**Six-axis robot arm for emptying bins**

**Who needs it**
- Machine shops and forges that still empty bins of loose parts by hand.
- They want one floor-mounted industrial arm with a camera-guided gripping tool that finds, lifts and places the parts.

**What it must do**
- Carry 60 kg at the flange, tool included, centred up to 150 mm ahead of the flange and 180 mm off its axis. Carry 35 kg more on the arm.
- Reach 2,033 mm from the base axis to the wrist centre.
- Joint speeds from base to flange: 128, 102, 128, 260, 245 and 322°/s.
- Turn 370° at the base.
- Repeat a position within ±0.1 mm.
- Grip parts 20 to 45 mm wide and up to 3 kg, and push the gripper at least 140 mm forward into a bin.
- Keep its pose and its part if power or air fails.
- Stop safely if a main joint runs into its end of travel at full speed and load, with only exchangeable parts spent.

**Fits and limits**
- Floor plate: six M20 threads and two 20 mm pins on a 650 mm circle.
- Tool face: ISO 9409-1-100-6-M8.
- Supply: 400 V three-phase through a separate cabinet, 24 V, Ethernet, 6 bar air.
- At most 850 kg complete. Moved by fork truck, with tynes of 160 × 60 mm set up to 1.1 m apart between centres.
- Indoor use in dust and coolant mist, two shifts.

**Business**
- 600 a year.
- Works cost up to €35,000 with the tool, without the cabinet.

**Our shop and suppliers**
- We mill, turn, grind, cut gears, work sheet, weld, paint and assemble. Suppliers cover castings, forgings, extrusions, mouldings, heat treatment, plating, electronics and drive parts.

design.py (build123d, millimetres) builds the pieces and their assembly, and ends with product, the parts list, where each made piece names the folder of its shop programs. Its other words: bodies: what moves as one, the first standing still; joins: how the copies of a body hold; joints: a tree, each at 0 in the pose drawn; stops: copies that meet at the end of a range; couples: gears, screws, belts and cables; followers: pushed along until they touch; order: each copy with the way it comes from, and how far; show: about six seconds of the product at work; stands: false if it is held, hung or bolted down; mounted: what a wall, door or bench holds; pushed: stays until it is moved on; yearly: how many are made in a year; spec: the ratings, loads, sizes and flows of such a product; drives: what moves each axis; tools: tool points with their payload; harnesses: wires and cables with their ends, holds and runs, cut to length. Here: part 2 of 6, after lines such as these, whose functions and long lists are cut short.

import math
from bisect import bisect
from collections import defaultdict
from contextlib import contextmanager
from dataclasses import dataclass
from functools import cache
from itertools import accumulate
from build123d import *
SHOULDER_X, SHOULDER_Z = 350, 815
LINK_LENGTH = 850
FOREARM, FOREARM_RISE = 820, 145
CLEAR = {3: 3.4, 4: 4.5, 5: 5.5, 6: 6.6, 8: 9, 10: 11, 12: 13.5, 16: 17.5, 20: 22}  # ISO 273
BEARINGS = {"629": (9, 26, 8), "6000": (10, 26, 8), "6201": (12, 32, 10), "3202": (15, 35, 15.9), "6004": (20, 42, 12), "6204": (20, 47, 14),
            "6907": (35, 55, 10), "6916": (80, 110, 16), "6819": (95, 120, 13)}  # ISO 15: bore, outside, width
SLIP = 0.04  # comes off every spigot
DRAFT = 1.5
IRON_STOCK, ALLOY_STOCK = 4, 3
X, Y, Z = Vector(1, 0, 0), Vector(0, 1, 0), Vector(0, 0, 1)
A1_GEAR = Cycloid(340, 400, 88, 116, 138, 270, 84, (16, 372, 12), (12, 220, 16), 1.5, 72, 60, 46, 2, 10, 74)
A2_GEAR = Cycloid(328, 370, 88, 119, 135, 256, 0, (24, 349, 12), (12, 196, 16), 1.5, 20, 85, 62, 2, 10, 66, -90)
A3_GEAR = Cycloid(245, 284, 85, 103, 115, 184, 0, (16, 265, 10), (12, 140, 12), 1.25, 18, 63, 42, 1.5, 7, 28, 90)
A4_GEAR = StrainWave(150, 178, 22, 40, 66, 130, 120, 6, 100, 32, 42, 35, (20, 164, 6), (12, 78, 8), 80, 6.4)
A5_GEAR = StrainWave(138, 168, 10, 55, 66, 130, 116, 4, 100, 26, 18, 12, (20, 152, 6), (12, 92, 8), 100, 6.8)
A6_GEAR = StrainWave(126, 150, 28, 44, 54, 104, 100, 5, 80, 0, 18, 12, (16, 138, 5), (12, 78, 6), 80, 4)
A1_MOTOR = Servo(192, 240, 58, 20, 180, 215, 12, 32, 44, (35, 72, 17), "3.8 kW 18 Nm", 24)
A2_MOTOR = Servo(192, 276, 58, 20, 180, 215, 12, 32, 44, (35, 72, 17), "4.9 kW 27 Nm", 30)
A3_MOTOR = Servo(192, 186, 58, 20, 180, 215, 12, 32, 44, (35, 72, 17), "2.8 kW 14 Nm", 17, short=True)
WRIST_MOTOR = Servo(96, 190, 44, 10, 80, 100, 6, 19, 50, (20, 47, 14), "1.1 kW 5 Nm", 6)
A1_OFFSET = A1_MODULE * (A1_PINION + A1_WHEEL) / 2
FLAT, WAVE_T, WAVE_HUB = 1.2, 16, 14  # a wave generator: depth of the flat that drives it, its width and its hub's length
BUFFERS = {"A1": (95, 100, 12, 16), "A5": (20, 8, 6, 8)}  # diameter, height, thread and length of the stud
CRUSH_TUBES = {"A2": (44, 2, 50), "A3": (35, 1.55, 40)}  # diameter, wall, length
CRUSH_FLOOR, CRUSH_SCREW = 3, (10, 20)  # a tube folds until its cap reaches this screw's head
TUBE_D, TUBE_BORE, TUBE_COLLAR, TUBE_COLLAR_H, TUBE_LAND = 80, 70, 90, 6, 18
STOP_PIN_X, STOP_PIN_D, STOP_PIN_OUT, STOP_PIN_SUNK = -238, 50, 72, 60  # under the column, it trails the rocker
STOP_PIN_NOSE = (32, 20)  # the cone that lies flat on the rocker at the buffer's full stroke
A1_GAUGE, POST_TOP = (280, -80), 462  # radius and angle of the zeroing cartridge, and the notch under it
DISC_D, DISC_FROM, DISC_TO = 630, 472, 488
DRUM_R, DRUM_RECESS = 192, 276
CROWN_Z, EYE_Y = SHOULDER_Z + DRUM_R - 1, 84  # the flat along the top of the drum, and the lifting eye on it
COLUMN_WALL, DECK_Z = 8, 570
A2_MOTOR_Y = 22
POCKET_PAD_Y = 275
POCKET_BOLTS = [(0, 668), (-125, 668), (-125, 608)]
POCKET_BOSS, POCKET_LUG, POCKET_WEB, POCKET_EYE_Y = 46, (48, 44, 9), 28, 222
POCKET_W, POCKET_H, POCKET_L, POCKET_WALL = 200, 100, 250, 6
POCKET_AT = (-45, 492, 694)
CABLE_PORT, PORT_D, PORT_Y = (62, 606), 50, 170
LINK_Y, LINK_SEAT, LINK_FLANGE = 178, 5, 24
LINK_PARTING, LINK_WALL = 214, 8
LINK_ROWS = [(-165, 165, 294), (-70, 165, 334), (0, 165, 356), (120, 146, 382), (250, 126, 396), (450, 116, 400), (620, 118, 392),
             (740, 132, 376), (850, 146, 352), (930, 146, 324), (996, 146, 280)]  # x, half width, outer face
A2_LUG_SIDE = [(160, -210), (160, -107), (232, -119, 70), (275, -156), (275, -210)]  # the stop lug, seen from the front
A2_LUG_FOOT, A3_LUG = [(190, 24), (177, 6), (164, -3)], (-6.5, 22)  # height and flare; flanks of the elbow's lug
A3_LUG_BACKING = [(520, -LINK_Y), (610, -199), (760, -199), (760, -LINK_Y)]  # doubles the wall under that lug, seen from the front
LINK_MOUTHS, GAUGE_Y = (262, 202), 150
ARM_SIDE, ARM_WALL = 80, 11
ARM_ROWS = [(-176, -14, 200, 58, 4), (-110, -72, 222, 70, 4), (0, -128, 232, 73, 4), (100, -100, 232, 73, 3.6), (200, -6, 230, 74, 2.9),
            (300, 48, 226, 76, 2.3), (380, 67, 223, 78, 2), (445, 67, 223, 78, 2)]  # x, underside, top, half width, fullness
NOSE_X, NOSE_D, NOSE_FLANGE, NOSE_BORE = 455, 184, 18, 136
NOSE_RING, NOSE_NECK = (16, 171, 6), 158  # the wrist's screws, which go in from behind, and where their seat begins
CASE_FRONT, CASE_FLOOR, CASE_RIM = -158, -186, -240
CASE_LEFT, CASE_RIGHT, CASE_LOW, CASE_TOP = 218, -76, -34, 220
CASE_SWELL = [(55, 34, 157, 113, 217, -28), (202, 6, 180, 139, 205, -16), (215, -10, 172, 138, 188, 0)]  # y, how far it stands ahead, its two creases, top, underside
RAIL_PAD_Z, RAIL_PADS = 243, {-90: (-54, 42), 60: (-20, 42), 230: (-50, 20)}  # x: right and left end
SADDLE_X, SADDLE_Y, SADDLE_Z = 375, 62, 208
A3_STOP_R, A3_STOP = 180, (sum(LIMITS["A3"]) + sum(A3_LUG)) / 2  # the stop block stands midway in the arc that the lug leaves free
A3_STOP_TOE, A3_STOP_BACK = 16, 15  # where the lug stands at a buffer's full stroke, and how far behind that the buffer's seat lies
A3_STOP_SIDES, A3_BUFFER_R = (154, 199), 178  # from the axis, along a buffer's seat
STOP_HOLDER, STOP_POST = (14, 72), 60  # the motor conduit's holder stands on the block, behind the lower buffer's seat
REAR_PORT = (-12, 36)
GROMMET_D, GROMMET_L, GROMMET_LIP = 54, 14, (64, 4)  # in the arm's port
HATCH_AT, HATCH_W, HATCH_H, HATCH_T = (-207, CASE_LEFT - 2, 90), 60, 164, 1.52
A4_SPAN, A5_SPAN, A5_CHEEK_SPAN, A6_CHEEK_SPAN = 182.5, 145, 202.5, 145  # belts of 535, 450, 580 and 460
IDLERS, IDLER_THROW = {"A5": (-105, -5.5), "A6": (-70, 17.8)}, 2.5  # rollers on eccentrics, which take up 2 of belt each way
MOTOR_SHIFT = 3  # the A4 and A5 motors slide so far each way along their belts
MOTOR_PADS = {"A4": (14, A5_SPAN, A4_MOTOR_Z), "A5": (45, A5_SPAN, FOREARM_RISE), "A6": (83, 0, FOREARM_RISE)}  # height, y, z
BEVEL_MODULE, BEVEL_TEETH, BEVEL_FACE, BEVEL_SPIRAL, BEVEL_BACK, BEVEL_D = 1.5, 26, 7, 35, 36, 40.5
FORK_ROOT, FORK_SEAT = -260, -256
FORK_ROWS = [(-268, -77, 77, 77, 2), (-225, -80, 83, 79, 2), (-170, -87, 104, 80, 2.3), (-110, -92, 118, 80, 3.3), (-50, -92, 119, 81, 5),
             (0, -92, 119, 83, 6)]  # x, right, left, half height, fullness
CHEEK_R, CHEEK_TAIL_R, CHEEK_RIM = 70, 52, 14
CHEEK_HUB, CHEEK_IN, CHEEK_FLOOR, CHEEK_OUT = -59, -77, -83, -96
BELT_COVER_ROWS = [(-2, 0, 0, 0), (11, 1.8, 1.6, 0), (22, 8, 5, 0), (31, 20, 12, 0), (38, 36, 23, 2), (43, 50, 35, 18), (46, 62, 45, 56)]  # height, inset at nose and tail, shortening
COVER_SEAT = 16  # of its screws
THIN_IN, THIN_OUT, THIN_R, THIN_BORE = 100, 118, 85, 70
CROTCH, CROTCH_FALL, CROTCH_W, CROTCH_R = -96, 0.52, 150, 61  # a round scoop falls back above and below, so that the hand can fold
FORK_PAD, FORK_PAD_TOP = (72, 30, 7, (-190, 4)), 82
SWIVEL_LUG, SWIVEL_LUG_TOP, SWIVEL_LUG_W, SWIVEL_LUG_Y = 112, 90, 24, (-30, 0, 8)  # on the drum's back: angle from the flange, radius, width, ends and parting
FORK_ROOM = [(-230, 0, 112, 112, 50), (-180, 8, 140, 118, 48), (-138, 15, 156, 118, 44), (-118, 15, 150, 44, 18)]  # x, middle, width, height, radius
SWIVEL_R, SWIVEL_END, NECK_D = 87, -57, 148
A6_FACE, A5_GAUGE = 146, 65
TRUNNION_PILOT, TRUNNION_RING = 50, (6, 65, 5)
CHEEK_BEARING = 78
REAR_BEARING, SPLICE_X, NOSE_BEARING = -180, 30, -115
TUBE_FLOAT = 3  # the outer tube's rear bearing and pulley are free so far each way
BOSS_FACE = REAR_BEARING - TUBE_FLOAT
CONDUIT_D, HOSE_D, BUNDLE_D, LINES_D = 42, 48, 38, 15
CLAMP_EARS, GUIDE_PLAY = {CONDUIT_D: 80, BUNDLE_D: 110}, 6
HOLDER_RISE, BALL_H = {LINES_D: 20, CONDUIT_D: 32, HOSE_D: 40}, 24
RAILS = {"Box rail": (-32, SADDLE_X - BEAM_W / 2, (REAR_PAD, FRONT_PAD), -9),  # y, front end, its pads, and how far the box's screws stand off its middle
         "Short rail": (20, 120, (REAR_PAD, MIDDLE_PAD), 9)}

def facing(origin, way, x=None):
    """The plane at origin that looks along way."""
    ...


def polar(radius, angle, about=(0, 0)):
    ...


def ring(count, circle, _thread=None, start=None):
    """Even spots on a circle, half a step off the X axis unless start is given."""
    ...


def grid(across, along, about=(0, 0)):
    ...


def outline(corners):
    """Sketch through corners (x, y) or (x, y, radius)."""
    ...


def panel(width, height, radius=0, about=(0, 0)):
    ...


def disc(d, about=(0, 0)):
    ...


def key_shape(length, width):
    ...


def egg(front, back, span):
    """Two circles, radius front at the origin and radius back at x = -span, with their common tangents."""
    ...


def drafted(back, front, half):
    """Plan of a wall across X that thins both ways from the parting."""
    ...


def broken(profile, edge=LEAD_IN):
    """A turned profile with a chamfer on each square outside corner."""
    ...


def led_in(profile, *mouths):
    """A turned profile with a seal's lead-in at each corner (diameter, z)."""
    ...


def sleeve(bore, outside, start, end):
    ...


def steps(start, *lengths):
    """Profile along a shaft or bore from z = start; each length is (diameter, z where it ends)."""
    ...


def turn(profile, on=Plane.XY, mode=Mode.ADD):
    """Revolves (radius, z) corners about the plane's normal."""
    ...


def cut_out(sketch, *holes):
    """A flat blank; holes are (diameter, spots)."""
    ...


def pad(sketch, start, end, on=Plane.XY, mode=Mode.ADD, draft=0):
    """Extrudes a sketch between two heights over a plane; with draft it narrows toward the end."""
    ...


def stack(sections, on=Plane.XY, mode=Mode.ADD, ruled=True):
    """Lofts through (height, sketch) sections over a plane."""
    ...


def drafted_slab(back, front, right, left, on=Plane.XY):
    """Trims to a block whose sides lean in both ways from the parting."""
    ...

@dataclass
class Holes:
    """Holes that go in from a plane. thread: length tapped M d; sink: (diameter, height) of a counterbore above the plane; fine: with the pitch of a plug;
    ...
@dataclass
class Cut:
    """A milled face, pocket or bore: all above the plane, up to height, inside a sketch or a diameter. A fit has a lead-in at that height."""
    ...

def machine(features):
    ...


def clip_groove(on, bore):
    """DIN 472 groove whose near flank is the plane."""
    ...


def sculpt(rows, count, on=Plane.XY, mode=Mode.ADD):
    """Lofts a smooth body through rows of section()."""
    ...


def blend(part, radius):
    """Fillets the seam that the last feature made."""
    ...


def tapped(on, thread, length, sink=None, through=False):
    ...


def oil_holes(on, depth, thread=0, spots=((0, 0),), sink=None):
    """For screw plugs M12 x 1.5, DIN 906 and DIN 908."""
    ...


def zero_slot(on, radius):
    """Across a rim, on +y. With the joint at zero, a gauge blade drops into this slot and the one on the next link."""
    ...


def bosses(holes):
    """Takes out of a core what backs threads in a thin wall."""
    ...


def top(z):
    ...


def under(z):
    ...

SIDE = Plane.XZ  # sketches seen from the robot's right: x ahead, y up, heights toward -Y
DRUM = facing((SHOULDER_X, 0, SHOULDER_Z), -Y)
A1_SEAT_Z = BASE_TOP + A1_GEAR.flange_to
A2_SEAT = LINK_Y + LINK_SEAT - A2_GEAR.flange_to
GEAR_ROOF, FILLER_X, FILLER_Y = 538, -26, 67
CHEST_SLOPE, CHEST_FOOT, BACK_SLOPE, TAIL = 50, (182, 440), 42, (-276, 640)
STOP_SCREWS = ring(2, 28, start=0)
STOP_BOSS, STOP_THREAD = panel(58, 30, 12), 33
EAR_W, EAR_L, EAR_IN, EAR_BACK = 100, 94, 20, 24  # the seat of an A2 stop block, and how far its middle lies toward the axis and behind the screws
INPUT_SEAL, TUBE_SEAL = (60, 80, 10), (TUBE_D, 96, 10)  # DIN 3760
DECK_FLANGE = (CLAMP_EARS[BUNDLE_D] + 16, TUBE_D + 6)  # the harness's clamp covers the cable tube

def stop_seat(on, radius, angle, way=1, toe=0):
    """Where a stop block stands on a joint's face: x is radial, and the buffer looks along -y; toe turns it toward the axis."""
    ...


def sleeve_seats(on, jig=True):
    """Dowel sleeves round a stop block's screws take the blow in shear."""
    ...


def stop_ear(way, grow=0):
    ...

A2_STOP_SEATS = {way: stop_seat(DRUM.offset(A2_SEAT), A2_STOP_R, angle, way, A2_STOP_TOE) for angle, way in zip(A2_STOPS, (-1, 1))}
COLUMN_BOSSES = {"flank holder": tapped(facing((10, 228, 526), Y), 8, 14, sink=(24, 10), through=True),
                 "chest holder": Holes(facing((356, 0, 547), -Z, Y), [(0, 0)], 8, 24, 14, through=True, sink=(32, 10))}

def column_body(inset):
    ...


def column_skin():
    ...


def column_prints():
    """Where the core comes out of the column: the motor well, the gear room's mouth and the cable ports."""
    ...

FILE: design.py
@cache
def column_room():
    """The hollow for the A1 motor and the cables, and the gear room under its deck."""
    deck = DECK_Z + IRON_STOCK
    with BuildPart() as room:
        add(column_body(COLUMN_WALL))
        for way, seat in A2_STOP_SEATS.items():  # corbels under the stop blocks
            stack([(30, stop_ear(way, 12)), (-20, stop_ear(way, 12)), (-90, panel(112, 38, 12, (-way * EAR_IN, 0)))], seat, Mode.SUBTRACT)
        add(column_prints())
        turn([(0, -200), (DRUM_RECESS / 2 + 12, -200), (DRUM_RECESS / 2 + 8, -12), (161, -12), (161, 32), (200, 32), (200, 100), (0, 100)], DRUM, Mode.SUBTRACT)
        turn([(0, 487), (160, 487), (134, 504, 10), (132, deck - 20, 10), (66, deck - 20), (64, deck), (0, deck)], mode=Mode.SUBTRACT)
        pad(panel(260, 196, 24, (-A1_OFFSET - 30, 0)) + panel(100, 156, 14, (-28, 0)), 487, deck, mode=Mode.SUBTRACT)
        pad(disc(23, (SHOULDER_X, EYE_Y)), SHOULDER_Z + 100, SHOULDER_Z + DRUM_R, mode=Mode.SUBTRACT)  # boss of the lifting eye
        bosses(COLUMN_BOSSES)
        turn([(0, 460), (165, 460), (165, 468), (124, 496), (122, GEAR_ROOF - IRON_STOCK, 8), (36, GEAR_ROOF - IRON_STOCK), (36, 590), (0, 590)])
        pad(panel(170, 120, 40, (-A1_OFFSET - 20, 0)), 490, GEAR_ROOF + 8)
        pad(panel(200, 166, 24, (-A1_OFFSET - 16, 0)), 490, GEAR_ROOF)
        pad(disc(54, (-A1_OFFSET, 0)), 500, 590)
        pad(disc(68, (-A1_OFFSET, 0)), 465, 500)  # room for the pinion
        pad(disc(STOP_PIN_D + 26, (STOP_PIN_X + 2, 0)), 487, 560, mode=Mode.SUBTRACT)  # boss of the stop pin
    return room.part


@cache
def column_casting():
    return column_skin() - column_room()


DECK = facing((-A1_OFFSET, 0, DECK_Z), Z)
A2_MOTOR_FACE = facing((SHOULDER_X, A2_MOTOR_Y, SHOULDER_Z), Y, -X)
POCKET_SEATS = [facing((0, -POCKET_PAD_Y, 0), -Y), facing((0, POCKET_PAD_Y, 0), Y)]
PORT_FACE = facing((CABLE_PORT[0], -PORT_Y, CABLE_PORT[1]), -Y)
STOP_PIN_FACE = facing((STOP_PIN_X, 0, DISC_FROM), -Z)
COLUMN_CUTS = {
    "slings": Holes(top(DISC_TO + 2), [polar(292, a) for a in (-102, -62, 62, 102)], CLEAR[8], 20, through=True),
    "A1 face": Cut("A1 flange face", under(A1_SEAT_Z), 420, 7),
    "pin face": Cut("face round the stop pin", STOP_PIN_FACE, STOP_PIN_D + 16, 4),
    "pin seat": Cut("seat of the stop pin", STOP_PIN_FACE.offset(-STOP_PIN_SUNK), STOP_PIN_D, STOP_PIN_SUNK, fit=True),
    "pin screw": tapped(STOP_PIN_FACE.offset(-STOP_PIN_SUNK), 12, 19),
    "A1 seat": Cut("A1 spigot bore", under(A1_SEAT_Z + 23), A1_GEAR.body, 23, fit=True, seal=True),
    "A1 ring": Holes(under(A1_SEAT_Z), ring(*A1_GEAR.case_ring), 12, thread=22),
    "roof": Cut("roof of the gear room", under(GEAR_ROOF), 140, 6),
    "bearing": Cut("centre gear's bearing seat", under(GEAR_ROOF + 13), 120, 13, fit=True),
    "deck": Cut("motor deck", DECK, panel(198, 198, 38) + [disc(104, (A1_OFFSET, 0)), panel(70, 130, 14, (A1_OFFSET - 21, 0)),
                                                           panel(DECK_FLANGE[1] + 4, DECK_FLANGE[0] + 4, 43, (A1_OFFSET, 0))], 6),
    "A1 spigot": Cut("A1 motor spigot", DECK.offset(-5), A1_MOTOR.spigot, 5, fit=True),
    "A1 seal": Cut("A1 input seal seat", DECK.offset(-15), INPUT_SEAL[1], 10, fit=True),
    "A1 way": Cut("way for the pinion", DECK.offset(-25), 64, 10),
    "tube seal": Cut("tube seal seat", top(DECK_Z - 11), TUBE_SEAL[1], 11, fit=True),
    "tube way": Cut("way for the cable tube", top(DECK_Z - 20), TUBE_D + 4, 9),
    "A1 motor": Holes(DECK, ring(4, A1_MOTOR.circle), 12, thread=22),
    "clamp": Holes(top(DECK_Z), ring(2, CLAMP_EARS[BUNDLE_D]), 6, thread=12),
    "eye": tapped(facing((SHOULDER_X, EYE_Y, CROWN_Z - EYE_Y / 40), (0, 1, 40)), 12, 23),
    "lugs": Holes(top(POCKET_BOLTS[1][1] + 18), [(POCKET_BOLTS[1][0], way * POCKET_EYE_Y) for way in (1, -1)], 12, thread=18, sink=(20, 5)),
    "A1 gauge": tapped(facing((*polar(*A1_GAUGE), DISC_TO - 3), Z), 8, 12, sink=(20, 5), through=True),
    "A2 face": Cut("A2 flange face", DRUM.offset(A2_SEAT), 396, 24),
    **{f"ear {way}": Cut("seat of a stop block", seat, stop_ear(way, 4), 24) for way, seat in A2_STOP_SEATS.items()},
    "A2 seat": Cut("A2 spigot bore", DRUM.offset(A2_SEAT - 17), A2_GEAR.body, 17, fit=True, seal=True),
    "A2 ring": Holes(DRUM.offset(A2_SEAT), ring(*A2_GEAR.case_ring), 12, thread=22),
    **{f"stop {k}": Holes(seat, STOP_SCREWS, 12, thread=STOP_THREAD) for k, seat in enumerate(A2_STOP_SEATS.values())},
    **{f"sleeves {k}": sleeve_seats(seat) for k, seat in enumerate(A2_STOP_SEATS.values())},
    "port": Cut("clamp face", PORT_FACE, panel(124, 76, 30), 6),
    "port screws": Holes(PORT_FACE, ring(2, CLAMP_EARS[CONDUIT_D], start=0), 6, thread=12),
    "A2 motor face": Cut("A2 motor face", A2_MOTOR_FACE, 256, 6),
    "A2 spigot": Cut("A2 motor spigot", A2_MOTOR_FACE.offset(-5), A2_MOTOR.spigot, 5, fit=True),
    "A2 seal": Cut("A2 input seal seat", A2_MOTOR_FACE.offset(-15), INPUT_SEAL[1], 10, fit=True),
    "A2 way": Cut("way for the pinion", A2_MOTOR_FACE.offset(-24), 64, 9),
    "A2 motor": Holes(A2_MOTOR_FACE, ring(4, A2_MOTOR.circle), 12, thread=18),
    "A2 oil": oil_holes(A2_MOTOR_FACE, 23, spots=[(113, 0), (0, -113)]),
    "earth": Holes(top(DECK_Z), [(FILLER_X, FILLER_Y)], 6, thread=12, sink=(20, 5)),
    "A1 filler": oil_holes(top(DECK_Z), DECK_Z - GEAR_ROOF + IRON_STOCK, 15, [(FILLER_X, -FILLER_Y)], (20, 5)),
    **{f"pads {k}": Cut("fork pocket pads", seat, panel(200, 130, 12, (-62, 638 * way)), 6) for k, (seat, way) in enumerate(zip(POCKET_SEATS, (1, -1)))},
    **{f"pocket {k}": Holes(seat, [(x, z * way) for x, z in POCKET_BOLTS], 16, thread=30) for k, (seat, way) in enumerate(zip(POCKET_SEATS, (1, -1)))},
    "tail holder": tapped(facing((TAIL[0] + 1, 40, 530), (-40, 1, 0), (1, 40, 0)), 8, 12),
    **COLUMN_BOSSES}


def make_rotating_column():
    with BuildPart() as column:
        add(column_casting())
        machine(COLUMN_CUTS)
    return column.part


STOP_PIN = [*steps(-STOP_PIN_SUNK, (STOP_PIN_D - 0.2, STOP_PIN_OUT - STOP_PIN_NOSE[1])), (STOP_PIN_NOSE[0] / 2, STOP_PIN_OUT),
            *steps(STOP_PIN_OUT, (20, STOP_PIN_OUT - 18), (CLEAR[12], -STOP_PIN_SUNK))]


def make_stop_pin():  # its seat takes the blow; a screw only keeps it in, so that it can be changed after a crash
    with BuildPart() as pin:
        turn(broken(STOP_PIN))
    return pin.part


STOP_W, STOP_FRONT = 55, 20
STOP_SEATS = {"A2": 100, "A3": 80}  # height of the screws' heads
A2_STOP_SIDE = [(-21, -3), (68, -3), (67, 18, 12), (20, 66, 40), (18, 106, 14), (-22, 106, 10), (-22, 46, 10), (-14, 34, 10), (-14, 20, 10), (-21, 9, 10)]
A3_STOP_FOOT, A3_STOP_FOOT_H = panel(56, 116, 8, (-1, 0)), 26  # the lug passes over it
A3_STOP_HALVES = {way: Pos(-A3_STOP_R, 0) * Rot(0, 0, way * A3_STOP_TOE) * Pos(0, -way * A3_STOP_BACK) for way in (-1, 1)}
BUFFER_SEATS = {"A2": [facing((0, -STOP_FRONT, 80), -Y)], "A3": [Plane(half * facing((A3_BUFFER_R, 0, 58), Y * way).location) for way, half in A3_STOP_HALVES.items()]}


def a3_stop_plan():
    """Two halves that bend round the reducer."""
    lower, upper = ([(*tuple((half * Pos(r, 0)).position)[:2], 3) for r in A3_STOP_SIDES] for half in A3_STOP_HALVES.values())
    return outline([*lower, (A3_STOP_SIDES[1] / math.cos(math.radians(A3_STOP_TOE)) - A3_STOP_R, 0, 40), *upper[::-1]])


def stop_block_cuts(axis):
    high = STOP_SEATS[axis]
    own = {"A2": {"foot": Cut("foot", under(0), panel(90, 170), 12), "face": Cut("buffer's seat", BUFFER_SEATS["A2"][0], panel(80, 84, 10), 4)},
           "A3": {"holder": tapped(Plane(A3_STOP_HALVES[-1] * facing((A3_STOP_SIDES[1], *STOP_HOLDER), X).location), 8, 12)}}
    return {**own[axis], "screws": Holes(top(high), STOP_SCREWS, CLEAR[12], high, through=True, sink=(20, 7) if axis == "A2" else None),
            "sleeves": sleeve_seats(under(0), jig=False), **{f"buffer {k}": tapped(seat, *CRUSH_SCREW) for k, seat in enumerate(BUFFER_SEATS[axis])}}


@cache
def a2_stop_casting():
    """A head for the buffer on a waisted neck, with a back that slopes down to the column."""
    with BuildPart() as half:
        pad(outline(A2_STOP_SIDE), 0, STOP_W / 2 + 2, Plane.YZ, draft=DRAFT)
        fillet([e for e in half.faces().sort_by(Axis.X)[-1].edges() if e.center().Z > 0], 8)
        mirror(about=Plane.YZ)
    return half.part


def make_stop_block(axis):
    with BuildPart() as block:
        if axis == "A2":
            add(a2_stop_casting())
        else:
            extrude(a3_stop_plan(), STOP_SEATS[axis])
            extrude(A3_STOP_FOOT, A3_STOP_FOOT_H)
        machine(stop_block_cuts(axis))
    return block.part


def crush_tube_profile(axis):
    d, wall, length = CRUSH_TUBES[axis]
    return broken([(0, 0), (d / 2, 0), (d / 2, length), *steps(length, (d - 2 * wall, CRUSH_FLOOR)), (0, CRUSH_FLOOR)], 0.3)


CRUSH_HOLE = Holes(top(CRUSH_FLOOR), [(0, 0)], CLEAR[CRUSH_SCREW[0]], CRUSH_FLOOR, through=True)


def make_crush_tube(axis):  # its wall folds up and takes a crash at full speed with the rated load, without throwing the arm back; it is changed afterwards
    with BuildPart() as tube:
        turn(crush_tube_profile(axis))
        machine({"screw": CRUSH_HOLE})
    return tube.part


POCKET_PLATE_T, STRUT_W, STRUT_H, STRUT_WALL, STRUT_RISE, STRUT_AT = 12.7, 70, 50, 5, 22, (-62, 650)
STRUT_SPAN = POCKET_AT[1] - POCKET_W / 2 - POCKET_PAD_Y - POCKET_PLATE_T
POCKET_BLANK = cut_out(outline([(22, 690, 14), (-147, 690, 14), (-147, 586, 14), (-90, 586, 20), (22, 626, 14)]), (CLEAR[16], POCKET_BOLTS))


def make_pocket_plate():
    with BuildPart() as plate:
        extrude(POCKET_BLANK, POCKET_PLATE_T)
    return plate.part


def make_pocket_strut():
    half, rise = STRUT_SPAN / math.cos(math.radians(STRUT_RISE)) / 2, math.tan(math.radians(STRUT_RISE))
    with BuildPart() as strut:
        pad(panel(STRUT_W, STRUT_H, 8) - panel(STRUT_W - 2 * STRUT_WALL, STRUT_H - 2 * STRUT_WALL, 8 - STRUT_WALL), -100, 100)
        for end in (1, -1):
            split(bisect_by=Plane((0, 0, end * half), z_dir=(0, end * rise, -end)))
    return strut.part


def make_tyne_stop():  # closes a pocket's front end, so that no tyne runs on into the conduit
    with BuildPart() as stop:
        extrude(panel(POCKET_W - POCKET_WALL, POCKET_H - POCKET_WALL, 11), POCKET_PLATE_T)
    return stop.part


def make_pocket_tube():
    with BuildPart() as tube:
        pad(panel(POCKET_W, POCKET_H, 14) - panel(POCKET_W - 2 * POCKET_WALL, POCKET_H - 2 * POCKET_WALL, 14 - POCKET_WALL), -POCKET_L / 2, POCKET_L / 2)
    return tube.part


# ================================================================ link arm
LINK_HUBS = [facing((x, 0, 0), -Y) for x in (0, LINK_LENGTH)]
LINK_FLOOR = LINK_Y + LINK_SEAT + LINK_FLANGE
LINK_EYE = 44
LINK_BOSSES = {"low holder": tapped(facing((195, -389, 0), -Y), 8, 13, sink=(24, 8), through=True),
               "high holder": tapped(facing((680, -382, 0), -Y), 8, 13, sink=(24, 8), through=True)}
LINK_GAUGES = {f"{axis} gauge": Holes(facing((x, -GAUGE_Y, 0), way), [(0, 0)], 8, deep, 13, through=True)
               for axis, x, way, deep in (("A2", 252.4, X, 80), ("A3", LINK_LENGTH - 210.8, -X, 59))}  # through the stop lugs, toward the reducers


def link_rows(inset):
    """Sections of the link arm; seen from the side each end is a half circle about its axis."""
    def outer(x):
        (x0, _, a), (x1, _, b) = next(pair for pair in zip(LINK_ROWS, LINK_ROWS[1:]) if x <= pair[1][0])
        return a + (b - a) * (x - x0) / (x1 - x0)

    low, high = LINK_ROWS[0][1] - inset, LINK_ROWS[-1][1] - inset
    angles = (6, 14, 24, 36, 50, 64, 78)
    plan = [polar(low, 180 - a) for a in angles] + [(x, w - inset) for x, w, _ in LINK_ROWS[2:-2]] + [polar(high, a, (LINK_LENGTH, 0)) for a in angles[::-1]]
    return [(x, -w, w, LINK_Y + 5 + inset, outer(x) - inset, 3.8, 4.5, LINK_PARTING) for x, w in plan]


def lug(inner, outer, start, end, radius):
    """A stop lug on the +x side of its axis, with radial flanks at two angles."""
    return outline([(*polar(r / math.cos(math.radians(a)), a), radius) for r, a in ((inner, start), (outer, start), (outer, end), (inner, end))])


@cache
def a2_lug():
    """Its back slopes and rounds off toward the tip, and its foot flares into the link."""
    with BuildPart() as horn:
        pad(lug(172, 254, -16, 16, 22), LINK_PARTING - 10, 100, SIDE, draft=2)
        pad(outline(A2_LUG_SIDE), -100, 100, mode=Mode.INTERSECT)
        blend(horn, 11)
        stack([(y, lug(174, 253 + flare, -15.5 - flare / 4, 15.5 + flare / 4, 22)) for y, flare in A2_LUG_FOOT], SIDE, ruled=False)
    return horn.part


@cache
def link_skin():
    face = LINK_Y - IRON_STOCK
    with BuildPart() as link:
        sculpt(link_rows(0), 44, SIDE)
        for hub, radius in zip(LINK_HUBS, (LINK_ROWS[0][1] + 3, LINK_ROWS[-1][1] + 3)):
            turn([(0, face + 15), (40, face + 15), (45, face), (radius - 1.5, face), (radius, LINK_PARTING), (radius - 20, LINK_PARTING + 30), (0, LINK_PARTING + 30)], hub)
        pad(lug(152, 212, *A3_LUG, 12).moved(Pos(LINK_LENGTH, 0) * Rot(0, 0, 180)), LINK_PARTING - 10, 112, SIDE, draft=DRAFT)
        fillet(link.faces().sort_by(Axis.Y)[-1].edges(), 8)
        add(a2_lug())
        guard = outline([(160, LINK_Y + 8), (185, LINK_Y + 8, 5), (187, LINK_PARTING), (160, LINK_PARTING + 12)])  # guard rib ahead of the shoulder
        revolve(guard.rotate(Axis.X, 180).rotate(Axis.Y, 68), Axis.Y, 84)
        pad(panel(22, 24, 5, (0, -184)), LINK_PARTING, LINK_Y + 14, SIDE, draft=5)  # pointer for the rough zero of A2
    return link.part


@cache
def link_prints():
    with BuildPart() as prints:
        for hub, mouth in zip(LINK_HUBS, LINK_MOUTHS):
            turn([(0, 150), (LINK_EYE / 2 - 1, 150), (LINK_EYE / 2 + 1, 230), (mouth / 2 + 3, 230), (mouth / 2 - 2, 430), (0, 430)], hub)
    return prints.part


@cache
def link_room():
    with BuildPart() as room:
        sculpt(link_rows(LINK_WALL), 40, SIDE)
        for hub, radius in zip(LINK_HUBS, (135, 100)):
            turn([(0, LINK_Y), (radius + 40, LINK_Y), (radius, LINK_FLOOR + 2), (0, LINK_FLOOR + 2)], hub, Mode.SUBTRACT)
        pad(outline(A3_LUG_BACKING), -150, 150, mode=Mode.SUBTRACT)
        bosses(LINK_BOSSES)
        add(link_prints())
    return room.part


@cache
def link_casting():
    return link_skin() - link_room()


def hub_cuts(axis, x, gear):
    face, thread = facing((x, -LINK_Y, 0), Y), gear.carrier_ring[2]
    return {f"{axis} face": Cut(f"{axis} hub face", face, 338 if axis == "A2" else 300, 6),
            f"{axis} seat": Cut(f"{axis} carrier seat", face.offset(-LINK_SEAT), gear.carrier, LINK_SEAT, fit=True),
            f"{axis} ring": Holes(facing((x, -LINK_FLOOR, 0), -Y), ring(*gear.carrier_ring), CLEAR[thread], LINK_FLANGE, through=True, sink=(thread + 12, 4))}

LINK_CUTS = {**hub_cuts("A2", 0, A2_GEAR), **hub_cuts("A3", LINK_LENGTH, A3_GEAR), **LINK_BOSSES, **LINK_GAUGES,
             "earth": tapped(facing((10, -LINK_FLOOR, 58), -Y), 6, 13, sink=(24, 4)),
             "post": tapped(facing((62, -LINK_FLOOR, 0), -Y), 8, 13, sink=(24, 4)),
             "clamp": Holes(LINK_HUBS[1].offset(LINK_FLOOR), ring(2, CLAMP_EARS[CONDUIT_D]), 6, thread=12, sink=(20, 4))}


def make_link_arm():
    with BuildPart() as link:
        add(link_casting())
        machine(LINK_CUTS)
    return link.part


# ================================================================ arm housing
NOSE = facing((0, 0, FOREARM_RISE), X)
A3_STOP_SEAT = stop_seat(SIDE.offset(ARM_SIDE), A3_STOP_R, A3_STOP)
A3_MOTOR_FACE = facing((0, ARM_SIDE, 0), Y)
ARM_PORT = tuple(Vector(A3_STOP_SIDES[1] + STOP_POST + HOLDER_RISE[CONDUIT_D], A3_STOP_BACK + STOP_HOLDER[0]).rotate(Axis.Z, A3_STOP - A3_STOP_TOE))[:2]  # in line with the conduit's holder
ARM_PORT_FACE = facing((ARM_PORT[0], -ARM_SIDE, ARM_PORT[1]), -Y)
REAR_SEAT = BEARINGS["6907"][2] + 2 * TUBE_FLOAT
CASE_FACE = facing((CASE_RIM, 0, 0), -X, -Y)  # seen from behind
CASE_SCREWS = [(-y, z) for y, z in ((0, -25), (100, -22), (174, -21), (209, 90), (178, 206), (72, 209), (-67, 90))] + [(57, 197), (57, -11)]
CASE_DOWELS = [(67, 60), (-112, 208)]  # bring the A6 motor on to the centre shaft
NOSE_DOWEL = [polar(NOSE_RING[1] / 2, 45)]
NOSE_SCREWS = [at for k, at in enumerate(ring(*NOSE_RING, start=0)) if k not in (2, 6)]  # none ahead of the saddle's bosses
HATCH, HATCH_SCREWS = facing(HATCH_AT, Y), grid(HATCH_W - 10, 110)
RAIL_SCREWS = [(x, y) for y, _, pads, _ in RAILS.values() for x in pads]


def arm_rows(inset):
    rows = []
    for k, (x, low, high, half, full) in enumerate(ARM_ROWS):
        before, after = ARM_ROWS[max(k - 1, 0)], ARM_ROWS[min(k + 1, len(ARM_ROWS) - 1)]
        rows.append((x, low + inset * math.hypot(1, (after[1] - before[1]) / (after[0] - before[0])), high - inset, inset - half, half - inset, full, full, 0))
    return rows


def case_outline(inset=0):
    """The belt case seen from behind."""
    low, high, left, right = CASE_LOW + inset, CASE_TOP - inset, inset - CASE_LEFT, -CASE_RIGHT - inset
    return outline([(right, low + 2, 44 - inset), (0, low, 200), (left, low + 6, 36 - inset), (left, high - 6, 36 - inset), (0, high, 200), (right, high - 2, 44 - inset)])


def case_swell(wall=0):
    """The belt case's front swells toward the arm: a roof, an upright band between two slanted creases, and a ledge. With a wall, the room inside."""
    def profile(ahead, upper, lower, high, low):
        x, back = CASE_FRONT + 2 + ahead - wall, CASE_FRONT - 15 - wall
        return outline([(back - 8, high - 2 * wall), (back, high - 2 * wall), (x, upper - wall, 6), (x - 1, lower - wall / 2, 6), (x + 4 + ahead / 3, lower - 22 - wall / 2, 12),
                        (x - ahead / 4, low + 36 + wall, 20), (back, low + 2 * wall), (back - 8, low + 2 * wall)])

    stack([(-y - wall * way, profile(*row)) for (y, *row), way in zip(CASE_SWELL, (1.6, -1) if wall else (0, 0, 0))], SIDE)


@cache
def arm_skin():
    face = ARM_SIDE + ALLOY_STOCK
    with BuildPart() as nose:
        turn(sleeve(0, NOSE_D, NOSE_X - 30, NOSE_X + 10), NOSE)
        pad(drafted(NOSE_X - NOSE_FLANGE - 2.5, NOSE_X + 4, 110), 0, 260, mode=Mode.INTERSECT)
    with BuildPart() as arm:
        pad(case_outline(), 10, CASE_RIM - CASE_FRONT - 20, CASE_FACE)
        split(bisect_by=Plane((CASE_FRONT + 5, 0, 0), z_dir=(-40, -1, 0)))
        fillet(arm.faces().sort_by(Axis.X)[-1].edges(), 16)
        pad(drafted(CASE_RIM - 5.5, CASE_FRONT + 5.5, 230), -50, 250, mode=Mode.INTERSECT)
        case_swell()
        sculpt(arm_rows(0), 26, SIDE)
        turn([(0, -68), (143, -68, 22), (146, 0), (143, face), (0, face)], SIDE)  # elbow drum
        pad(panel(204, 204, 50), -40, -face, SIDE, draft=DRAFT)  # motor pad
        pad(panel(92, 126, 12, (-14, 0)), -50, ALLOY_STOCK, A3_STOP_SEAT, draft=DRAFT)
        pad(disc(GROMMET_D + 18, ARM_PORT), 10, face, SIDE, draft=DRAFT)  # boss of the cable port
        add(nose.part)
        for x, (right, left) in RAIL_PADS.items():
            stack([(-y, panel(44 - abs(y) / 10, 56 - abs(y) / 20, 5, (x, RAIL_PAD_Z - 24))) for y in (right, 0, left)], SIDE)
        stack([(y, panel(36 - abs(y) / 15, 66 - abs(y) / 20, 5, (SADDLE_X, SADDLE_Z - 28))) for y in (-74, 0, 74)], SIDE)
    return arm.part


@cache
def arm_prints():
    """Where the core comes out of the arm: nose, belt case and cable port."""
    with BuildPart() as prints:
        turn([(0, 400), (NOSE_BORE / 2 - 4, 400), (NOSE_BORE / 2 - 4, NOSE_X + 70), (0, NOSE_X + 76)], NOSE)
        pad(case_outline(18), 40, CASE_RIM - CASE_FLOOR - 12, CASE_FACE)
        pad(disc(PORT_D + 3, ARM_PORT), 20, 120, SIDE, draft=DRAFT)
    return prints.part


@cache
def arm_room():
    with BuildPart() as room:
        sculpt(arm_rows(ARM_WALL), 24, SIDE)
        pad(panel(580, 500, 0, (CASE_FRONT + 288, 50)), -100, 100, SIDE, Mode.INTERSECT)
        turn([(0, -90), (160, -90), (122, -50), (46, -50, 8), (46, 48, 8), (144, 48), (170, 90), (0, 90)], SIDE, Mode.SUBTRACT)  # walls and tunnel of the elbow drive
        pad(STOP_BOSS, -STOP_THREAD - 13, 10, A3_STOP_SEAT, Mode.SUBTRACT)
        pad(panel(60, 200, 14, (0, 10)), 10, -36, A3_STOP_SEAT, Mode.SUBTRACT, draft=DRAFT)  # rib behind the stop block
        add(arm_prints())
        case_swell(ARM_WALL + 1)
        turn(sleeve(0, 80, BOSS_FACE - ALLOY_STOCK, CASE_FRONT - 4), NOSE, Mode.SUBTRACT)
        pad(disc(46, (0, FOREARM_RISE)) + disc(56, REAR_PORT), CASE_FLOOR - 10, CASE_FRONT + 20, Plane.YZ)
    return room.part


@cache
def arm_tunnel():
    with BuildPart() as tunnel:
        turn([(0, -125), (31, -125), (34, 0), (31, 125), (0, 125)], SIDE)
    return tunnel.part


@cache
def arm_casting():
    return arm_skin() - [arm_room(), arm_tunnel()]


def behind(x):
    return facing((x, 0, FOREARM_RISE), -X)


ARM_CUTS = {
    "A3 face": Cut("A3 flange face", SIDE.offset(ARM_SIDE), disc(310) + disc(160, polar(A3_STOP_R - 14, A3_STOP)), 5),
    "A3 seat": Cut("A3 spigot bore", SIDE.offset(ARM_SIDE - 13), A3_GEAR.body, 13, fit=True, seal=True),
    "oil way": Cut("oil way", SIDE.offset(ARM_SIDE - 24), panel(16, 92, 7, (0, -70)), 11),
    "oil": Holes(facing((0, 21 - ARM_SIDE, -144), -Z), [(0, 0)], 12, 34, 16, fine=True, jig=True),  # drains with the arm level, fills with it turned over
    "A3 ring": Holes(SIDE.offset(ARM_SIDE), ring(*A3_GEAR.case_ring), 10, thread=20),
    "stop": Holes(A3_STOP_SEAT, STOP_SCREWS, 12, thread=STOP_THREAD),
    "sleeves": sleeve_seats(A3_STOP_SEAT),
    "port face": Cut("face of the cable port", ARM_PORT_FACE, GROMMET_D + 30, 5),
    "port": Cut("grommet seat", ARM_PORT_FACE.offset(-GROMMET_L - 1), GROMMET_D, GROMMET_L + 1, fit=True),
    "motor face": Cut("A3 motor face", A3_MOTOR_FACE, panel(210, 210, 52), 5),
    "spigot": Cut("A3 motor spigot", A3_MOTOR_FACE.offset(-5), A3_MOTOR.spigot, 5, fit=True),
    "seal": Cut("A3 input seal seat", A3_MOTOR_FACE.offset(-15), INPUT_SEAL[1], 10, fit=True),
    "motor": Holes(A3_MOTOR_FACE, ring(4, A3_MOTOR.circle), 12, thread=21),
    "nose": Cut("nose face", NOSE.offset(NOSE_X), NOSE_D + 24, 5),
    "nose bore": Cut("wrist spigot bore", NOSE.offset(NOSE_X - 6), NOSE_BORE, 6, fit=True),
    "nose back": Cut("seat of the wrist's screws", NOSE.offset(NOSE_X - NOSE_FLANGE - 4), disc(NOSE_D + 6) - disc(NOSE_NECK), 4, under=NOSE_D),
    "nose ring": Holes(NOSE.offset(NOSE_X), NOSE_SCREWS, CLEAR[6], NOSE_FLANGE, through=True),
    "nose dowel": Holes(NOSE.offset(NOSE_X), NOSE_DOWEL, 6, 11, reamed=True, jig=True),
    "rim": Cut("rim of the belt case", CASE_FACE, case_outline(-12), 7),
    "boss": Cut("bearing boss", behind(BOSS_FACE), 100, 5),
    "bearing": Cut("outer tube's bearing seat", behind(BOSS_FACE + REAR_SEAT), 55, REAR_SEAT, fit=True),
    "cover": Holes(CASE_FACE, CASE_SCREWS, 6, thread=16),
    "cover dowels": Holes(CASE_FACE, CASE_DOWELS, 6, 11, reamed=True, jig=True),
    "hatch face": Cut("hatch face", HATCH, panel(HATCH_W + 30, HATCH_H + 44, 10), 3),
    **{f"window {way}": Cut("belt window", HATCH.offset(-18), panel(38, 66, 10, (0, 42 * way)), 18) for way in (1, -1)},
    "hatch": Holes(HATCH, HATCH_SCREWS, 4, thread=9),
    **{f"pad {x}": Cut("accessory pad", top(RAIL_PAD_Z), panel(70, 136, 12, (x, 0)), 6) for x in RAIL_PADS},
    "rail": Holes(top(RAIL_PAD_Z), RAIL_SCREWS, 8, thread=15),
    **{f"saddle pad {way}": Cut("saddle pad", top(SADDLE_Z), panel(60, 50, 10, (SADDLE_X, way * 74)), 7) for way in (1, -1)},
    "saddle": Holes(top(SADDLE_Z), [(SADDLE_X, -SADDLE_Y), (SADDLE_X, SADDLE_Y)], 8, thread=17)}


def make_arm_housing():
    with BuildPart() as arm:
        add(arm_casting())
        machine(ARM_CUTS)
    return arm.part


HATCH_BLANK = cut_out(panel(HATCH_W, HATCH_H, 5), (CLEAR[4], HATCH_SCREWS))


def make_belt_hatch():  # behind it the belts are led on to the motors' pulleys and plucked for their tension
    with BuildPart() as hatch:
        extrude(HATCH_BLANK, HATCH_T)
    return hatch.part


def motor_guide(axis):
    """The slot in which a motor's spigot slides along its belt."""
    _, y, z = MOTOR_PADS[axis]
    return key_shape(WRIST_MOTOR.spigot + 0.2 + 2 * MOTOR_SHIFT, WRIST_MOTOR.spigot + 0.2).rotate(Axis.Z, math.degrees(math.atan2(FOREARM_RISE - z, y)))


MOTOR_COVER_T, BELTED = 11, ("A4", "A5")
KEEPERS, KEEPER_THREAD, KEEPER_NECK, KEEPER_HEAD = [(54, -11), (54, 11)], (5, 6), (6, 5), (18, 8)  # shoulder screws beside each belted motor
MOTOR_SEATS = {axis: facing((-y, z, high), Z) for axis, (high, y, z) in MOTOR_PADS.items()}
COVER_PORT = facing((-REAR_PORT[0], REAR_PORT[1], MOTOR_COVER_T - 1), Z)
MOTOR_COVER_CUTS = {
    "face": Cut("joint face", facing((-70, 93, 0), -Z), panel(360, 320), 7),
    **{f"{axis} face": Cut(f"{axis} motor face", seat, panel(124, 124 if axis != "A4" else 112, 14), 5) for axis, seat in MOTOR_SEATS.items()},
    **{f"{axis} guide": Cut(f"{axis} spigot guide", MOTOR_SEATS[axis].offset(-5), motor_guide(axis), 5) for axis in BELTED},
    **{axis: Holes(MOTOR_SEATS[axis], ring(4, WRIST_MOTOR.circle), WRIST_MOTOR.screw + 2 * MOTOR_SHIFT, MOTOR_PADS[axis][0], through=True) for axis in BELTED},
    "A6 bore": Cut("A6 spigot bore", MOTOR_SEATS["A6"].offset(-5), WRIST_MOTOR.spigot, 5, fit=True),
    "A6": Holes(MOTOR_SEATS["A6"], ring(4, WRIST_MOTOR.circle), 6, thread=17),
    "dowels": Holes(under(0), [(x, -y) for x, y in CASE_DOWELS], 6, MOTOR_COVER_T + 1, through=True, reamed=True),
    "keepers": Holes(under(0), [(x - MOTOR_PADS[axis][1], -y - MOTOR_PADS[axis][2]) for axis in BELTED for x, y in KEEPERS], KEEPER_THREAD[0], 9.5, 7.5),
    "screws": Holes(top(MOTOR_COVER_T - 1), CASE_SCREWS, CLEAR[6], MOTOR_COVER_T - 1, through=True, sink=(12, 8)),
    "port": Cut("clamp face", COVER_PORT, panel(104, 66, 24), 3),
    "clamp": Holes(COVER_PORT, ring(2, CLAMP_EARS[CONDUIT_D], start=0), 6, thread=MOTOR_COVER_T - 1, through=True)}


@cache
def motor_cover_casting():
    with BuildPart() as cover:
        pad(case_outline(), -ALLOY_STOCK, MOTOR_COVER_T + 1, draft=2)
        for high, y, z in MOTOR_PADS.values():
            pad(panel(102, 102, 16, (-y, z)), 0, high + ALLOY_STOCK, draft=DRAFT)
            pad(disc(74, (-y, z)), high + 4, -4, mode=Mode.SUBTRACT, draft=2)
        pad(disc(PORT_D, (-REAR_PORT[0], REAR_PORT[1])), 14, -4, mode=Mode.SUBTRACT, draft=2)
    return cover.part


def make_motor_cover():
    with BuildPart() as cover:
        add(motor_cover_casting())
        machine(MOTOR_COVER_CUTS)
    return cover.part


NUT_PLATE_T = 4.76
NUT_PLATE_HALF = [(-44, 44, 8), (44, 44, 8), (44, 22, 3), (66, 22, 8)]
NUT_PLATE_BLANK = cut_out(outline(NUT_PLATE_HALF + [(x, -y, r) for x, y, r in NUT_PLATE_HALF[::-1]]), (70, [(0, 0)]), (CLEAR[6], ring(4, WRIST_MOTOR.circle)),
                          (KEEPER_NECK[0] + 2 * MOTOR_SHIFT + 0.5, KEEPERS))


def make_nut_plate():  # carries four weld nuts and slides with its motor; its tab hangs on two shoulder screws, which keep it on the cover when the motor is off
    with BuildPart() as plate:
        extrude(NUT_PLATE_BLANK, NUT_PLATE_T)
    return plate.part


# ================================================================ wrist housings
WRIST_L = FOREARM + FORK_SEAT - A4_GEAR.flange_to - NOSE_X
WAIST = (172, 26, WRIST_L - 19)
A4_HUB = FOREARM + FORK_SEAT - A4_GEAR.length + WAVE_T + 2
SHIELD_D, SHIELD_T, SHIELD_SEAT, SHIELD_SPIGOT, SHIELD_SCREWS = 124, 8, 22, 100, ring(6, 113, start=0)
SHIELD_CLIP, SHIELD_END, SHIELD_SEAL = A4_HUB - NOSE_X - WAVE_T - WAVE_HUB, 43, (A4_GEAR.hub, 55, 7)  # DIN 3760
WRIST_HOUSING = led_in([*steps(-5, (NOSE_BORE - SLIP, 0), (NOSE_D, WAIST[1]), (A4_GEAR.flange, WRIST_L)),
                        *steps(WRIST_L, (A4_GEAR.spigot, WRIST_L - 27), (SHIELD_SPIGOT, SHIELD_SEAT), (SHIELD_D + 2, -5))], (A4_GEAR.spigot, WRIST_L), (SHIELD_SPIGOT, SHIELD_SEAT))
WRIST_CUTS = {"nose": Holes(under(0), [(x, -y) for x, y in NOSE_SCREWS], NOSE_RING[2], thread=17),
              "dowel": Holes(under(0), [(x, -y) for x, y in NOSE_DOWEL], 6, 12, reamed=True),
              "shield": Holes(under(SHIELD_SEAT), SHIELD_SCREWS, 5, thread=13),
              "gear": Holes(top(WRIST_L), ring(*A4_GEAR.case_ring), 6, thread=13.5),
              "zero": zero_slot(top(WRIST_L), A4_GEAR.flange / 2),
              **{name: oil_holes(facing((0, way * WAIST[0] / 2, 35.5), Y * way), 38, 14) for name, way in (("filler", 1), ("drain", -1))}}


def make_wrist_housing():
    with BuildPart() as housing:
        turn(broken(WRIST_HOUSING, 1))
        turn(sleeve(WAIST[0], NOSE_D, *WAIST[1:]), mode=Mode.SUBTRACT)
        machine(WRIST_CUTS)
    return housing.part


BEARING_SHIELD = [*steps(SHIELD_SEAT - SHIELD_T, (SHIELD_D, SHIELD_SEAT), (SHIELD_SPIGOT - SLIP, SHIELD_SEAT + 9), (72, SHIELD_END)),
                  *steps(SHIELD_END, (55, SHIELD_CLIP - BEARINGS["6907"][2]), (49, SHIELD_SEAT - SHIELD_T))]
SHIELD_CUTS = {"clip": clip_groove(top(SHIELD_CLIP), 55), "screws": Holes(under(SHIELD_SEAT - SHIELD_T), SHIELD_SCREWS, CLEAR[5], SHIELD_T, through=True)}
SHIELD_O_RING = SHIELD_SEAT + 4.5


def make_bearing_shield():  # closes the A4 reducer's oil room, and locates the outer tube
    with BuildPart() as shield:
        turn(broken(BEARING_SHIELD))
        o_ring_groove(SHIELD_SPIGOT, SHIELD_O_RING)
        machine(SHIELD_CUTS)
    return shield.part


def cheek(inset=0):
    return egg(CHEEK_R - inset, CHEEK_TAIL_R - inset, A5_CHEEK_SPAN)


def fork_gap(z):
    """The room between the cheeks at a height."""
    lean, back = abs(z) / 45, CROTCH + 2 - abs(z) / 30
    return outline([(back, CHEEK_IN - lean, 14), (150, CHEEK_IN - lean), (150, THIN_IN + 2 + lean), (back + 2, THIN_IN + 2 + lean, 8)])


LEFT = facing((0, 0, 0), Y)
CROSS_SPANS = (A5_CHEEK_SPAN, A6_CHEEK_SPAN)
A4_DOWELS = ring(2, 62)


def in_crotch(y, z):
    return facing((CROTCH - CROTCH_FALL * abs(z), y, z), (1, 0, math.copysign(CROTCH_FALL, z)), Y)


CROTCH_PLUG = {"filler": oil_holes(in_crotch(5, 60), 14)}


@cache
def fork_skin():
    with BuildPart() as hubs:
        turn([(0, -CHEEK_HUB - 1), (CHEEK_R - 1, -CHEEK_HUB - 1, 4), (CHEEK_R - 1, 85), (0, 85)], SIDE)
        turn([(0, THIN_IN - 5), (58, THIN_IN - 5), (60, THIN_IN + 6), (0, THIN_IN + 6)], LEFT)
        stack([(z, outline([(x, y) for x, way in ((-100, 1), (100, -1)) for y in (CHEEK_HUB + 0.5 - abs(z) / 50, THIN_IN - 4 + abs(z) / 50)[::way]])) for z in (-100, 0, 100)], mode=Mode.SUBTRACT)
    with BuildPart() as fork:
        sculpt([(x, right, left, -half, half, full, full, 0) for x, right, left, half, full in FORK_ROWS], 14)
        pad(panel(400, 60, 0, (-100, CHEEK_IN - 29)), -100, 100, mode=Mode.SUBTRACT)
        turn([(0, 90), (THIN_R, 90), (THIN_R, THIN_OUT, 11), (56, THIN_OUT + 3), (0, THIN_OUT + 14)], LEFT)
        pad(cheek(), 20, 10 - CHEEK_OUT, SIDE)
        stack([(z, fork_gap(z)) for z in (-100, 0, 100)], mode=Mode.SUBTRACT)
        for way in (1, -1):
            pad(panel(130, CROTCH_W, CROTCH_R, (65, 0)), -10, 130, Plane((CROTCH, 0, 0), (1, 0, way * CROTCH_FALL), (-CROTCH_FALL, 0, way)), Mode.SUBTRACT)
        add(hubs.part)
        stack([(z, panel(56, 16 - abs(z) / 15, 0, (CROTCH + 8, CHEEK_IN + 5))) for z in (-30, 0, 30)])  # takes the idlers' screws
        pad(panel(*FORK_PAD), FORK_PAD_TOP - 10, FORK_PAD_TOP, draft=20)  # flat for the wrist's rating label
        drafted_slab(FORK_ROOT - 4, 100, CHEEK_OUT - 4, THIN_OUT + 3.5)
    return fork.part


@cache
def fork_room():
    with BuildPart() as room:  # gear room
        stack([(x, panel(wide, high, radius, (y, 0))) for x, y, wide, high, radius in FORK_ROOM], Plane.YZ)
        pad(key_shape(CROSS_SPANS[0] - CROSS_SPANS[1] + 66, 66).moved(Pos(-sum(CROSS_SPANS) / 2, 0)), 32, 90, SIDE, Mode.SUBTRACT)
        bosses(CROTCH_PLUG)
        turn([(0, -320), (19, -318), (19, -220), (0, -220)], facing((0, 0, 0), X))
        for span in CROSS_SPANS:
            turn([(0, 0), (19, 0), (19, 138), (0, 140)], facing((-span, 0, 0), -Y))
    return room.part


@cache
def fork_eye():
    with BuildPart() as eye:
        turn([(0, -145), (46, -140), (46, 0), (31, 20), (31, 160), (0, 163)], LEFT)
    return eye.part


@cache
def fork_casting():
    return fork_skin() - [fork_room(), fork_eye()]


CHEEK_LEAN = 90 + math.degrees(math.asin((CHEEK_R - CHEEK_TAIL_R) / A5_CHEEK_SPAN))
CHEEK_LUGS = [Pos(-share * A5_CHEEK_SPAN, 0) * Rot(0, 0, way * angle) * Pos(CHEEK_R - CHEEK_RIM / 2 - share * (CHEEK_R - CHEEK_TAIL_R), 0)
              for way in (1, -1) for share, angle in ((0, 20), (0, 60), *[(k / 4, CHEEK_LEAN) for k in range(5)], (1, 152))]
CHEEK_SCREWS = [tuple(lug.position)[:2] for lug in CHEEK_LUGS]
HUB_SEAL, NOSE_CAP, AXLE_CAP = (80, 100, 7), (BEARINGS["6000"][1], 7), (28, 7)  # DIN 3760


def in_cheek(x, z):
    return facing((x, -z, 0), -Y)


FORK_CUTS = {
    "root": Cut("root face", facing((FORK_ROOT, 0, 0), -X), 190, 10),
    "seat": Cut("A4 output seat", facing((FORK_SEAT, 0, 0), -X), A4_GEAR.output, FORK_SEAT - FORK_ROOT, fit=True),
    "bearing": Cut("middle tube's bearing seat", facing((FORK_SEAT + 14, 0, 0), -X), 47, 14, fit=True),
    "way": Cut("way for the bevels", facing((FORK_SEAT + 28, 0, 0), -X), BEVEL_D + 1, 14),
    "nose": Cut("centre shaft's bearing seat", facing((NOSE_BEARING, 0, 0), X), NOSE_CAP[0], CROTCH - NOSE_BEARING + 1, fit=True),
    "nose way": Holes(facing((NOSE_BEARING, 0, 0), X), [(0, 0)], 20, 4, through=True),
    "nose clip": clip_groove(facing((NOSE_BEARING + BEARINGS["6000"][2], 0, 0), X), NOSE_CAP[0]),
    "cheek screw": tapped(facing((CHEEK_R - 1.5, CHEEK_IN + 3, 0), X), 4, 7.2, sink=(9.5, 3)),
    "A4 dowels": Holes(facing((FORK_SEAT, 0, 0), -X), A4_DOWELS, 6, 11, reamed=True),
    "zero": zero_slot(facing((FORK_ROOT, 0, 0), -X, -Y), FORK_ROWS[0][3]),
    "A4 ring": Holes(facing((FORK_SEAT, 0, 0), -X), ring(*A4_GEAR.output_ring), 8, thread=18),
    "rim": Cut("cover face", SIDE.offset(-CHEEK_OUT), cheek(-12), 6),
    "belts": Cut("belt room", SIDE.offset(-CHEEK_FLOOR), cheek(CHEEK_RIM), CHEEK_FLOOR - CHEEK_OUT),
    "hub": Cut("support bearing seat", SIDE.offset(-CHEEK_FLOOR - 16), 110, 16, fit=True),
    "hub seal": Cut("seal seat", SIDE.offset(-CHEEK_HUB - 2), HUB_SEAL[1], CHEEK_HUB - CHEEK_FLOOR - 14, fit=True),
    **{f"cross {s}": Cut("cross shaft's bearing seat", in_cheek(-s, BEVEL_BACK), 47, -CHEEK_FLOOR - BEVEL_BACK, fit=True, seal=True) for s in CROSS_SPANS},
    **{f"cross way {s}": Cut("way for the bevel", in_cheek(-s, 16), BEVEL_D + 1, BEVEL_BACK - 16) for s in CROSS_SPANS},
    **{f"clip {s}": clip_groove(in_cheek(-s, CHEEK_BEARING), 47) for s in CROSS_SPANS},
    "cover": Holes(SIDE.offset(-CHEEK_OUT), CHEEK_SCREWS, 5, thread=11),
    "cap": Cut("cap face", LEFT.offset(THIN_OUT), 118, 6),
    "cap bore": Cut("cap bore", LEFT.offset(THIN_IN - 6), THIN_BORE, THIN_OUT - THIN_IN + 6, fit=True),
    "inner face": Cut("A5 output face", LEFT.offset(THIN_IN - 6), 120, 6, under=THIN_BORE),
    "A5 ring": Holes(LEFT.offset(THIN_OUT), ring(*A5_GEAR.output_ring), CLEAR[8], THIN_OUT - THIN_IN, through=True),
    **{f"idler {x}": Holes(SIDE.offset(-CHEEK_FLOOR), [(x + IDLER_THROW, z)], 6, thread + 2, thread) for (x, z), thread in zip(IDLERS.values(), (16, 15))},
    "gauge": Holes(LEFT.offset(THIN_OUT + 1), [(-A5_GAUGE, 0)], 8, 20, 12, through=True, sink=(18, 4)),
    **{f"buffer {k}": tapped(in_crotch(0, z), BUFFERS["A5"][2], 11, through=True) for k, z in enumerate((30, -30))},
    **CROTCH_PLUG,
    "drain": oil_holes(facing((-170, 8, -76), -Z), 18, sink=(24, 6))}


def make_wrist_fork():
    with BuildPart() as fork:
        add(fork_casting())
        machine(FORK_CUTS)
    return fork.part


BELT_COVER_CUTS = {"face": Cut("joint face", under(0), cheek(-12), 7),
                   "shafts": Cut("room for a shaft's end", facing((-A5_CHEEK_SPAN, 0, 33.5), -Z), 30, 4),
                   "axle": Cut("room for a shaft's end", under(33.5), 30, 4),
                   "idler": Cut("room for the idler's screw", facing((*IDLERS["A5"], 33.5), -Z), 30, 4),
                   "screws": Holes(top(COVER_SEAT), CHEEK_SCREWS, CLEAR[5], COVER_SEAT, through=True, sink=(10, 18))}


def dome(rows):
    return [(z, egg(CHEEK_R - front, CHEEK_TAIL_R - back, A5_CHEEK_SPAN - 2 * short).moved(Pos(-short, 0))) for z, front, back, short in rows]


@cache
def belt_cover_skin():
    with BuildPart() as cover:
        stack(dome(BELT_COVER_ROWS), ruled=False)
    return cover.part


@cache
def belt_cover_room():
    with BuildPart() as room:
        stack(dome([(-25, 15, 15, 0), (-2, CHEEK_RIM, CHEEK_RIM, 0), (18, 19, 16, 0), (30.5, 33, 22, 0), (37, 54, 38, 24)]))
    return room.part


def make_belt_cover():
    with BuildPart() as cover:
        add(belt_cover_skin())
        add(belt_cover_room(), mode=Mode.SUBTRACT)
        machine(BELT_COVER_CUTS)
    return cover.part


CAP_T = 5
CHEEK_CAP = [(0, THIN_IN - THIN_OUT - 3), *steps(THIN_IN - THIN_OUT - 3, (THIN_BORE - SLIP, 0), (114, CAP_T)), (36, CAP_T), (30, CAP_T + 4), (0, CAP_T + 4)]
CAP_CUTS = {"ring": Holes(top(CAP_T), ring(*A5_GEAR.output_ring), CLEAR[8], CAP_T, through=True)}


def make_cheek_cap():  # its spigot centres the A5 reducer in the fork
    with BuildPart() as cap:
        turn(broken(CHEEK_CAP, 1))
        machine(CAP_CUTS)
    return cap.part


A5_SEAT = THIN_IN - A5_GEAR.flange_to
A6_SEAT = A6_FACE - A6_GEAR.flange_to
AHEAD = facing((0, 0, 0), X)
A6_BEARINGS = (44, 70)


@cache
def swivel_skin():
    with BuildPart() as swivel:
        turn([(0, -84), (62, -84), (82, -34, 120), (SWIVEL_R, 0), (SWIVEL_R - 1.6, 84), (0, 84)], facing((0, 0, 0), Y, -X))
        turn(sleeve(0, NECK_D, 0, A6_SEAT + 8), AHEAD)
        blend(swivel, 8)
        stack([(-y, panel(30 - abs(y) / 8, SWIVEL_LUG_W - abs(y) / 8, 4, (SWIVEL_LUG_TOP - 15, 0)).rotate(Axis.Z, SWIVEL_LUG)) for y in SWIVEL_LUG_Y], SIDE)
        drafted_slab(-120, A6_SEAT + 4, -120, 120, SIDE)
        turn([(0, ALLOY_STOCK - SWIVEL_END), (CHEEK_R + 3, ALLOY_STOCK - SWIVEL_END), (CHEEK_R + 4, 90), (0, 90)], SIDE, Mode.SUBTRACT)
        turn([(0, A5_SEAT + ALLOY_STOCK), (SWIVEL_R + 1.5, A5_SEAT + ALLOY_STOCK), (SWIVEL_R + 2.5, 90), (0, 90)], LEFT, Mode.SUBTRACT)
    return swivel.part


@cache
def swivel_room():
    low, high = SWIVEL_END - ALLOY_STOCK, A5_SEAT + ALLOY_STOCK
    with BuildPart() as room:  # gear room
        turn([(0, low), (21, low), (21.5, -32), (54, -30, 8), (55, 20), (58, 30), (58, high), (0, high)], facing((0, 0, 0), Y, -X))
        for size, start, way in ((28, low, -1), (76, high, 1)):  # square prints clock the core
            pad(panel(size, size), start, start + 30 * way, LEFT, draft=5)
        pad(disc(46), 40, 70, AHEAD, Mode.SUBTRACT)
    return room.part


@cache
def swivel_pocket():
    with BuildPart() as pocket:  # oil room behind the A6 reducer
        turn([(0, 94), (22, 94), (23, 63, 3), (31, 63, 5), (41, 69, 5), (42, 94), (47, 97), (48, 150), (0, 160)], AHEAD)
        pad(panel(30, 38, 0, (41, 0)), 50, 84, AHEAD, Mode.SUBTRACT)  # leaves metal round two screws of the A5 reducer
        pad(panel(20, 60, 0, (53, 0)), 112, 170, AHEAD, Mode.SUBTRACT)  # a flat on the print clocks the core
    return pocket.part


@cache
def swivel_casting():
    return swivel_skin() - [swivel_room(), swivel_pocket()]

SWIVEL_CUTS = {
    "A5 face": Cut("A5 flange face", LEFT.offset(A5_SEAT), 2 * SWIVEL_R + 1, 7),
    "A5 seat": Cut("A5 spigot bore", LEFT.offset(A5_SEAT - 12), A5_GEAR.spigot, 12, fit=True, seal=True),
    "A5 ring": Holes(LEFT.offset(A5_SEAT), ring(*A5_GEAR.case_ring), 6, thread=13),
    "end": Cut("trunnion face", SIDE.offset(-SWIVEL_END), 2 * CHEEK_R + 10, 20),
    "pilot": Cut("trunnion bore", SIDE.offset(29), TRUNNION_PILOT, -SWIVEL_END - 29, fit=True, seal=True),
    "trunnion": Holes(SIDE.offset(-SWIVEL_END), ring(*TRUNNION_RING), 5, thread=12),
    "A6 face": Cut("A6 flange face", AHEAD.offset(A6_SEAT), NECK_D + 24, 6),
    "A6 seat": Cut("A6 spigot bore", AHEAD.offset(A6_SEAT - 11), A6_GEAR.spigot, 11, fit=True, seal=True),
    "bearings": Cut("A6 shaft's bearing seat", AHEAD.offset(A6_BEARINGS[0]), 32, A6_SEAT - 11 - A6_BEARINGS[0], fit=True),
    "way": Cut("way for the shaft", AHEAD.offset(33), 26, A6_BEARINGS[0] - 33),
    "clip": clip_groove(AHEAD.offset(A6_BEARINGS[1] + 10), 32),
    "A6 ring": Holes(AHEAD.offset(A6_SEAT), ring(*A6_GEAR.case_ring), 5, thread=10.2),
    "zero": zero_slot(AHEAD.offset(A6_SEAT), NECK_D / 2)}
SWIVEL_PLUGS = {x: oil_holes(facing((x, 0, -z), -Z), 35, 14) for x, z in ((0, SWIVEL_R), (79, NECK_D / 2))}  # A4 turns them up to fill and down to drain
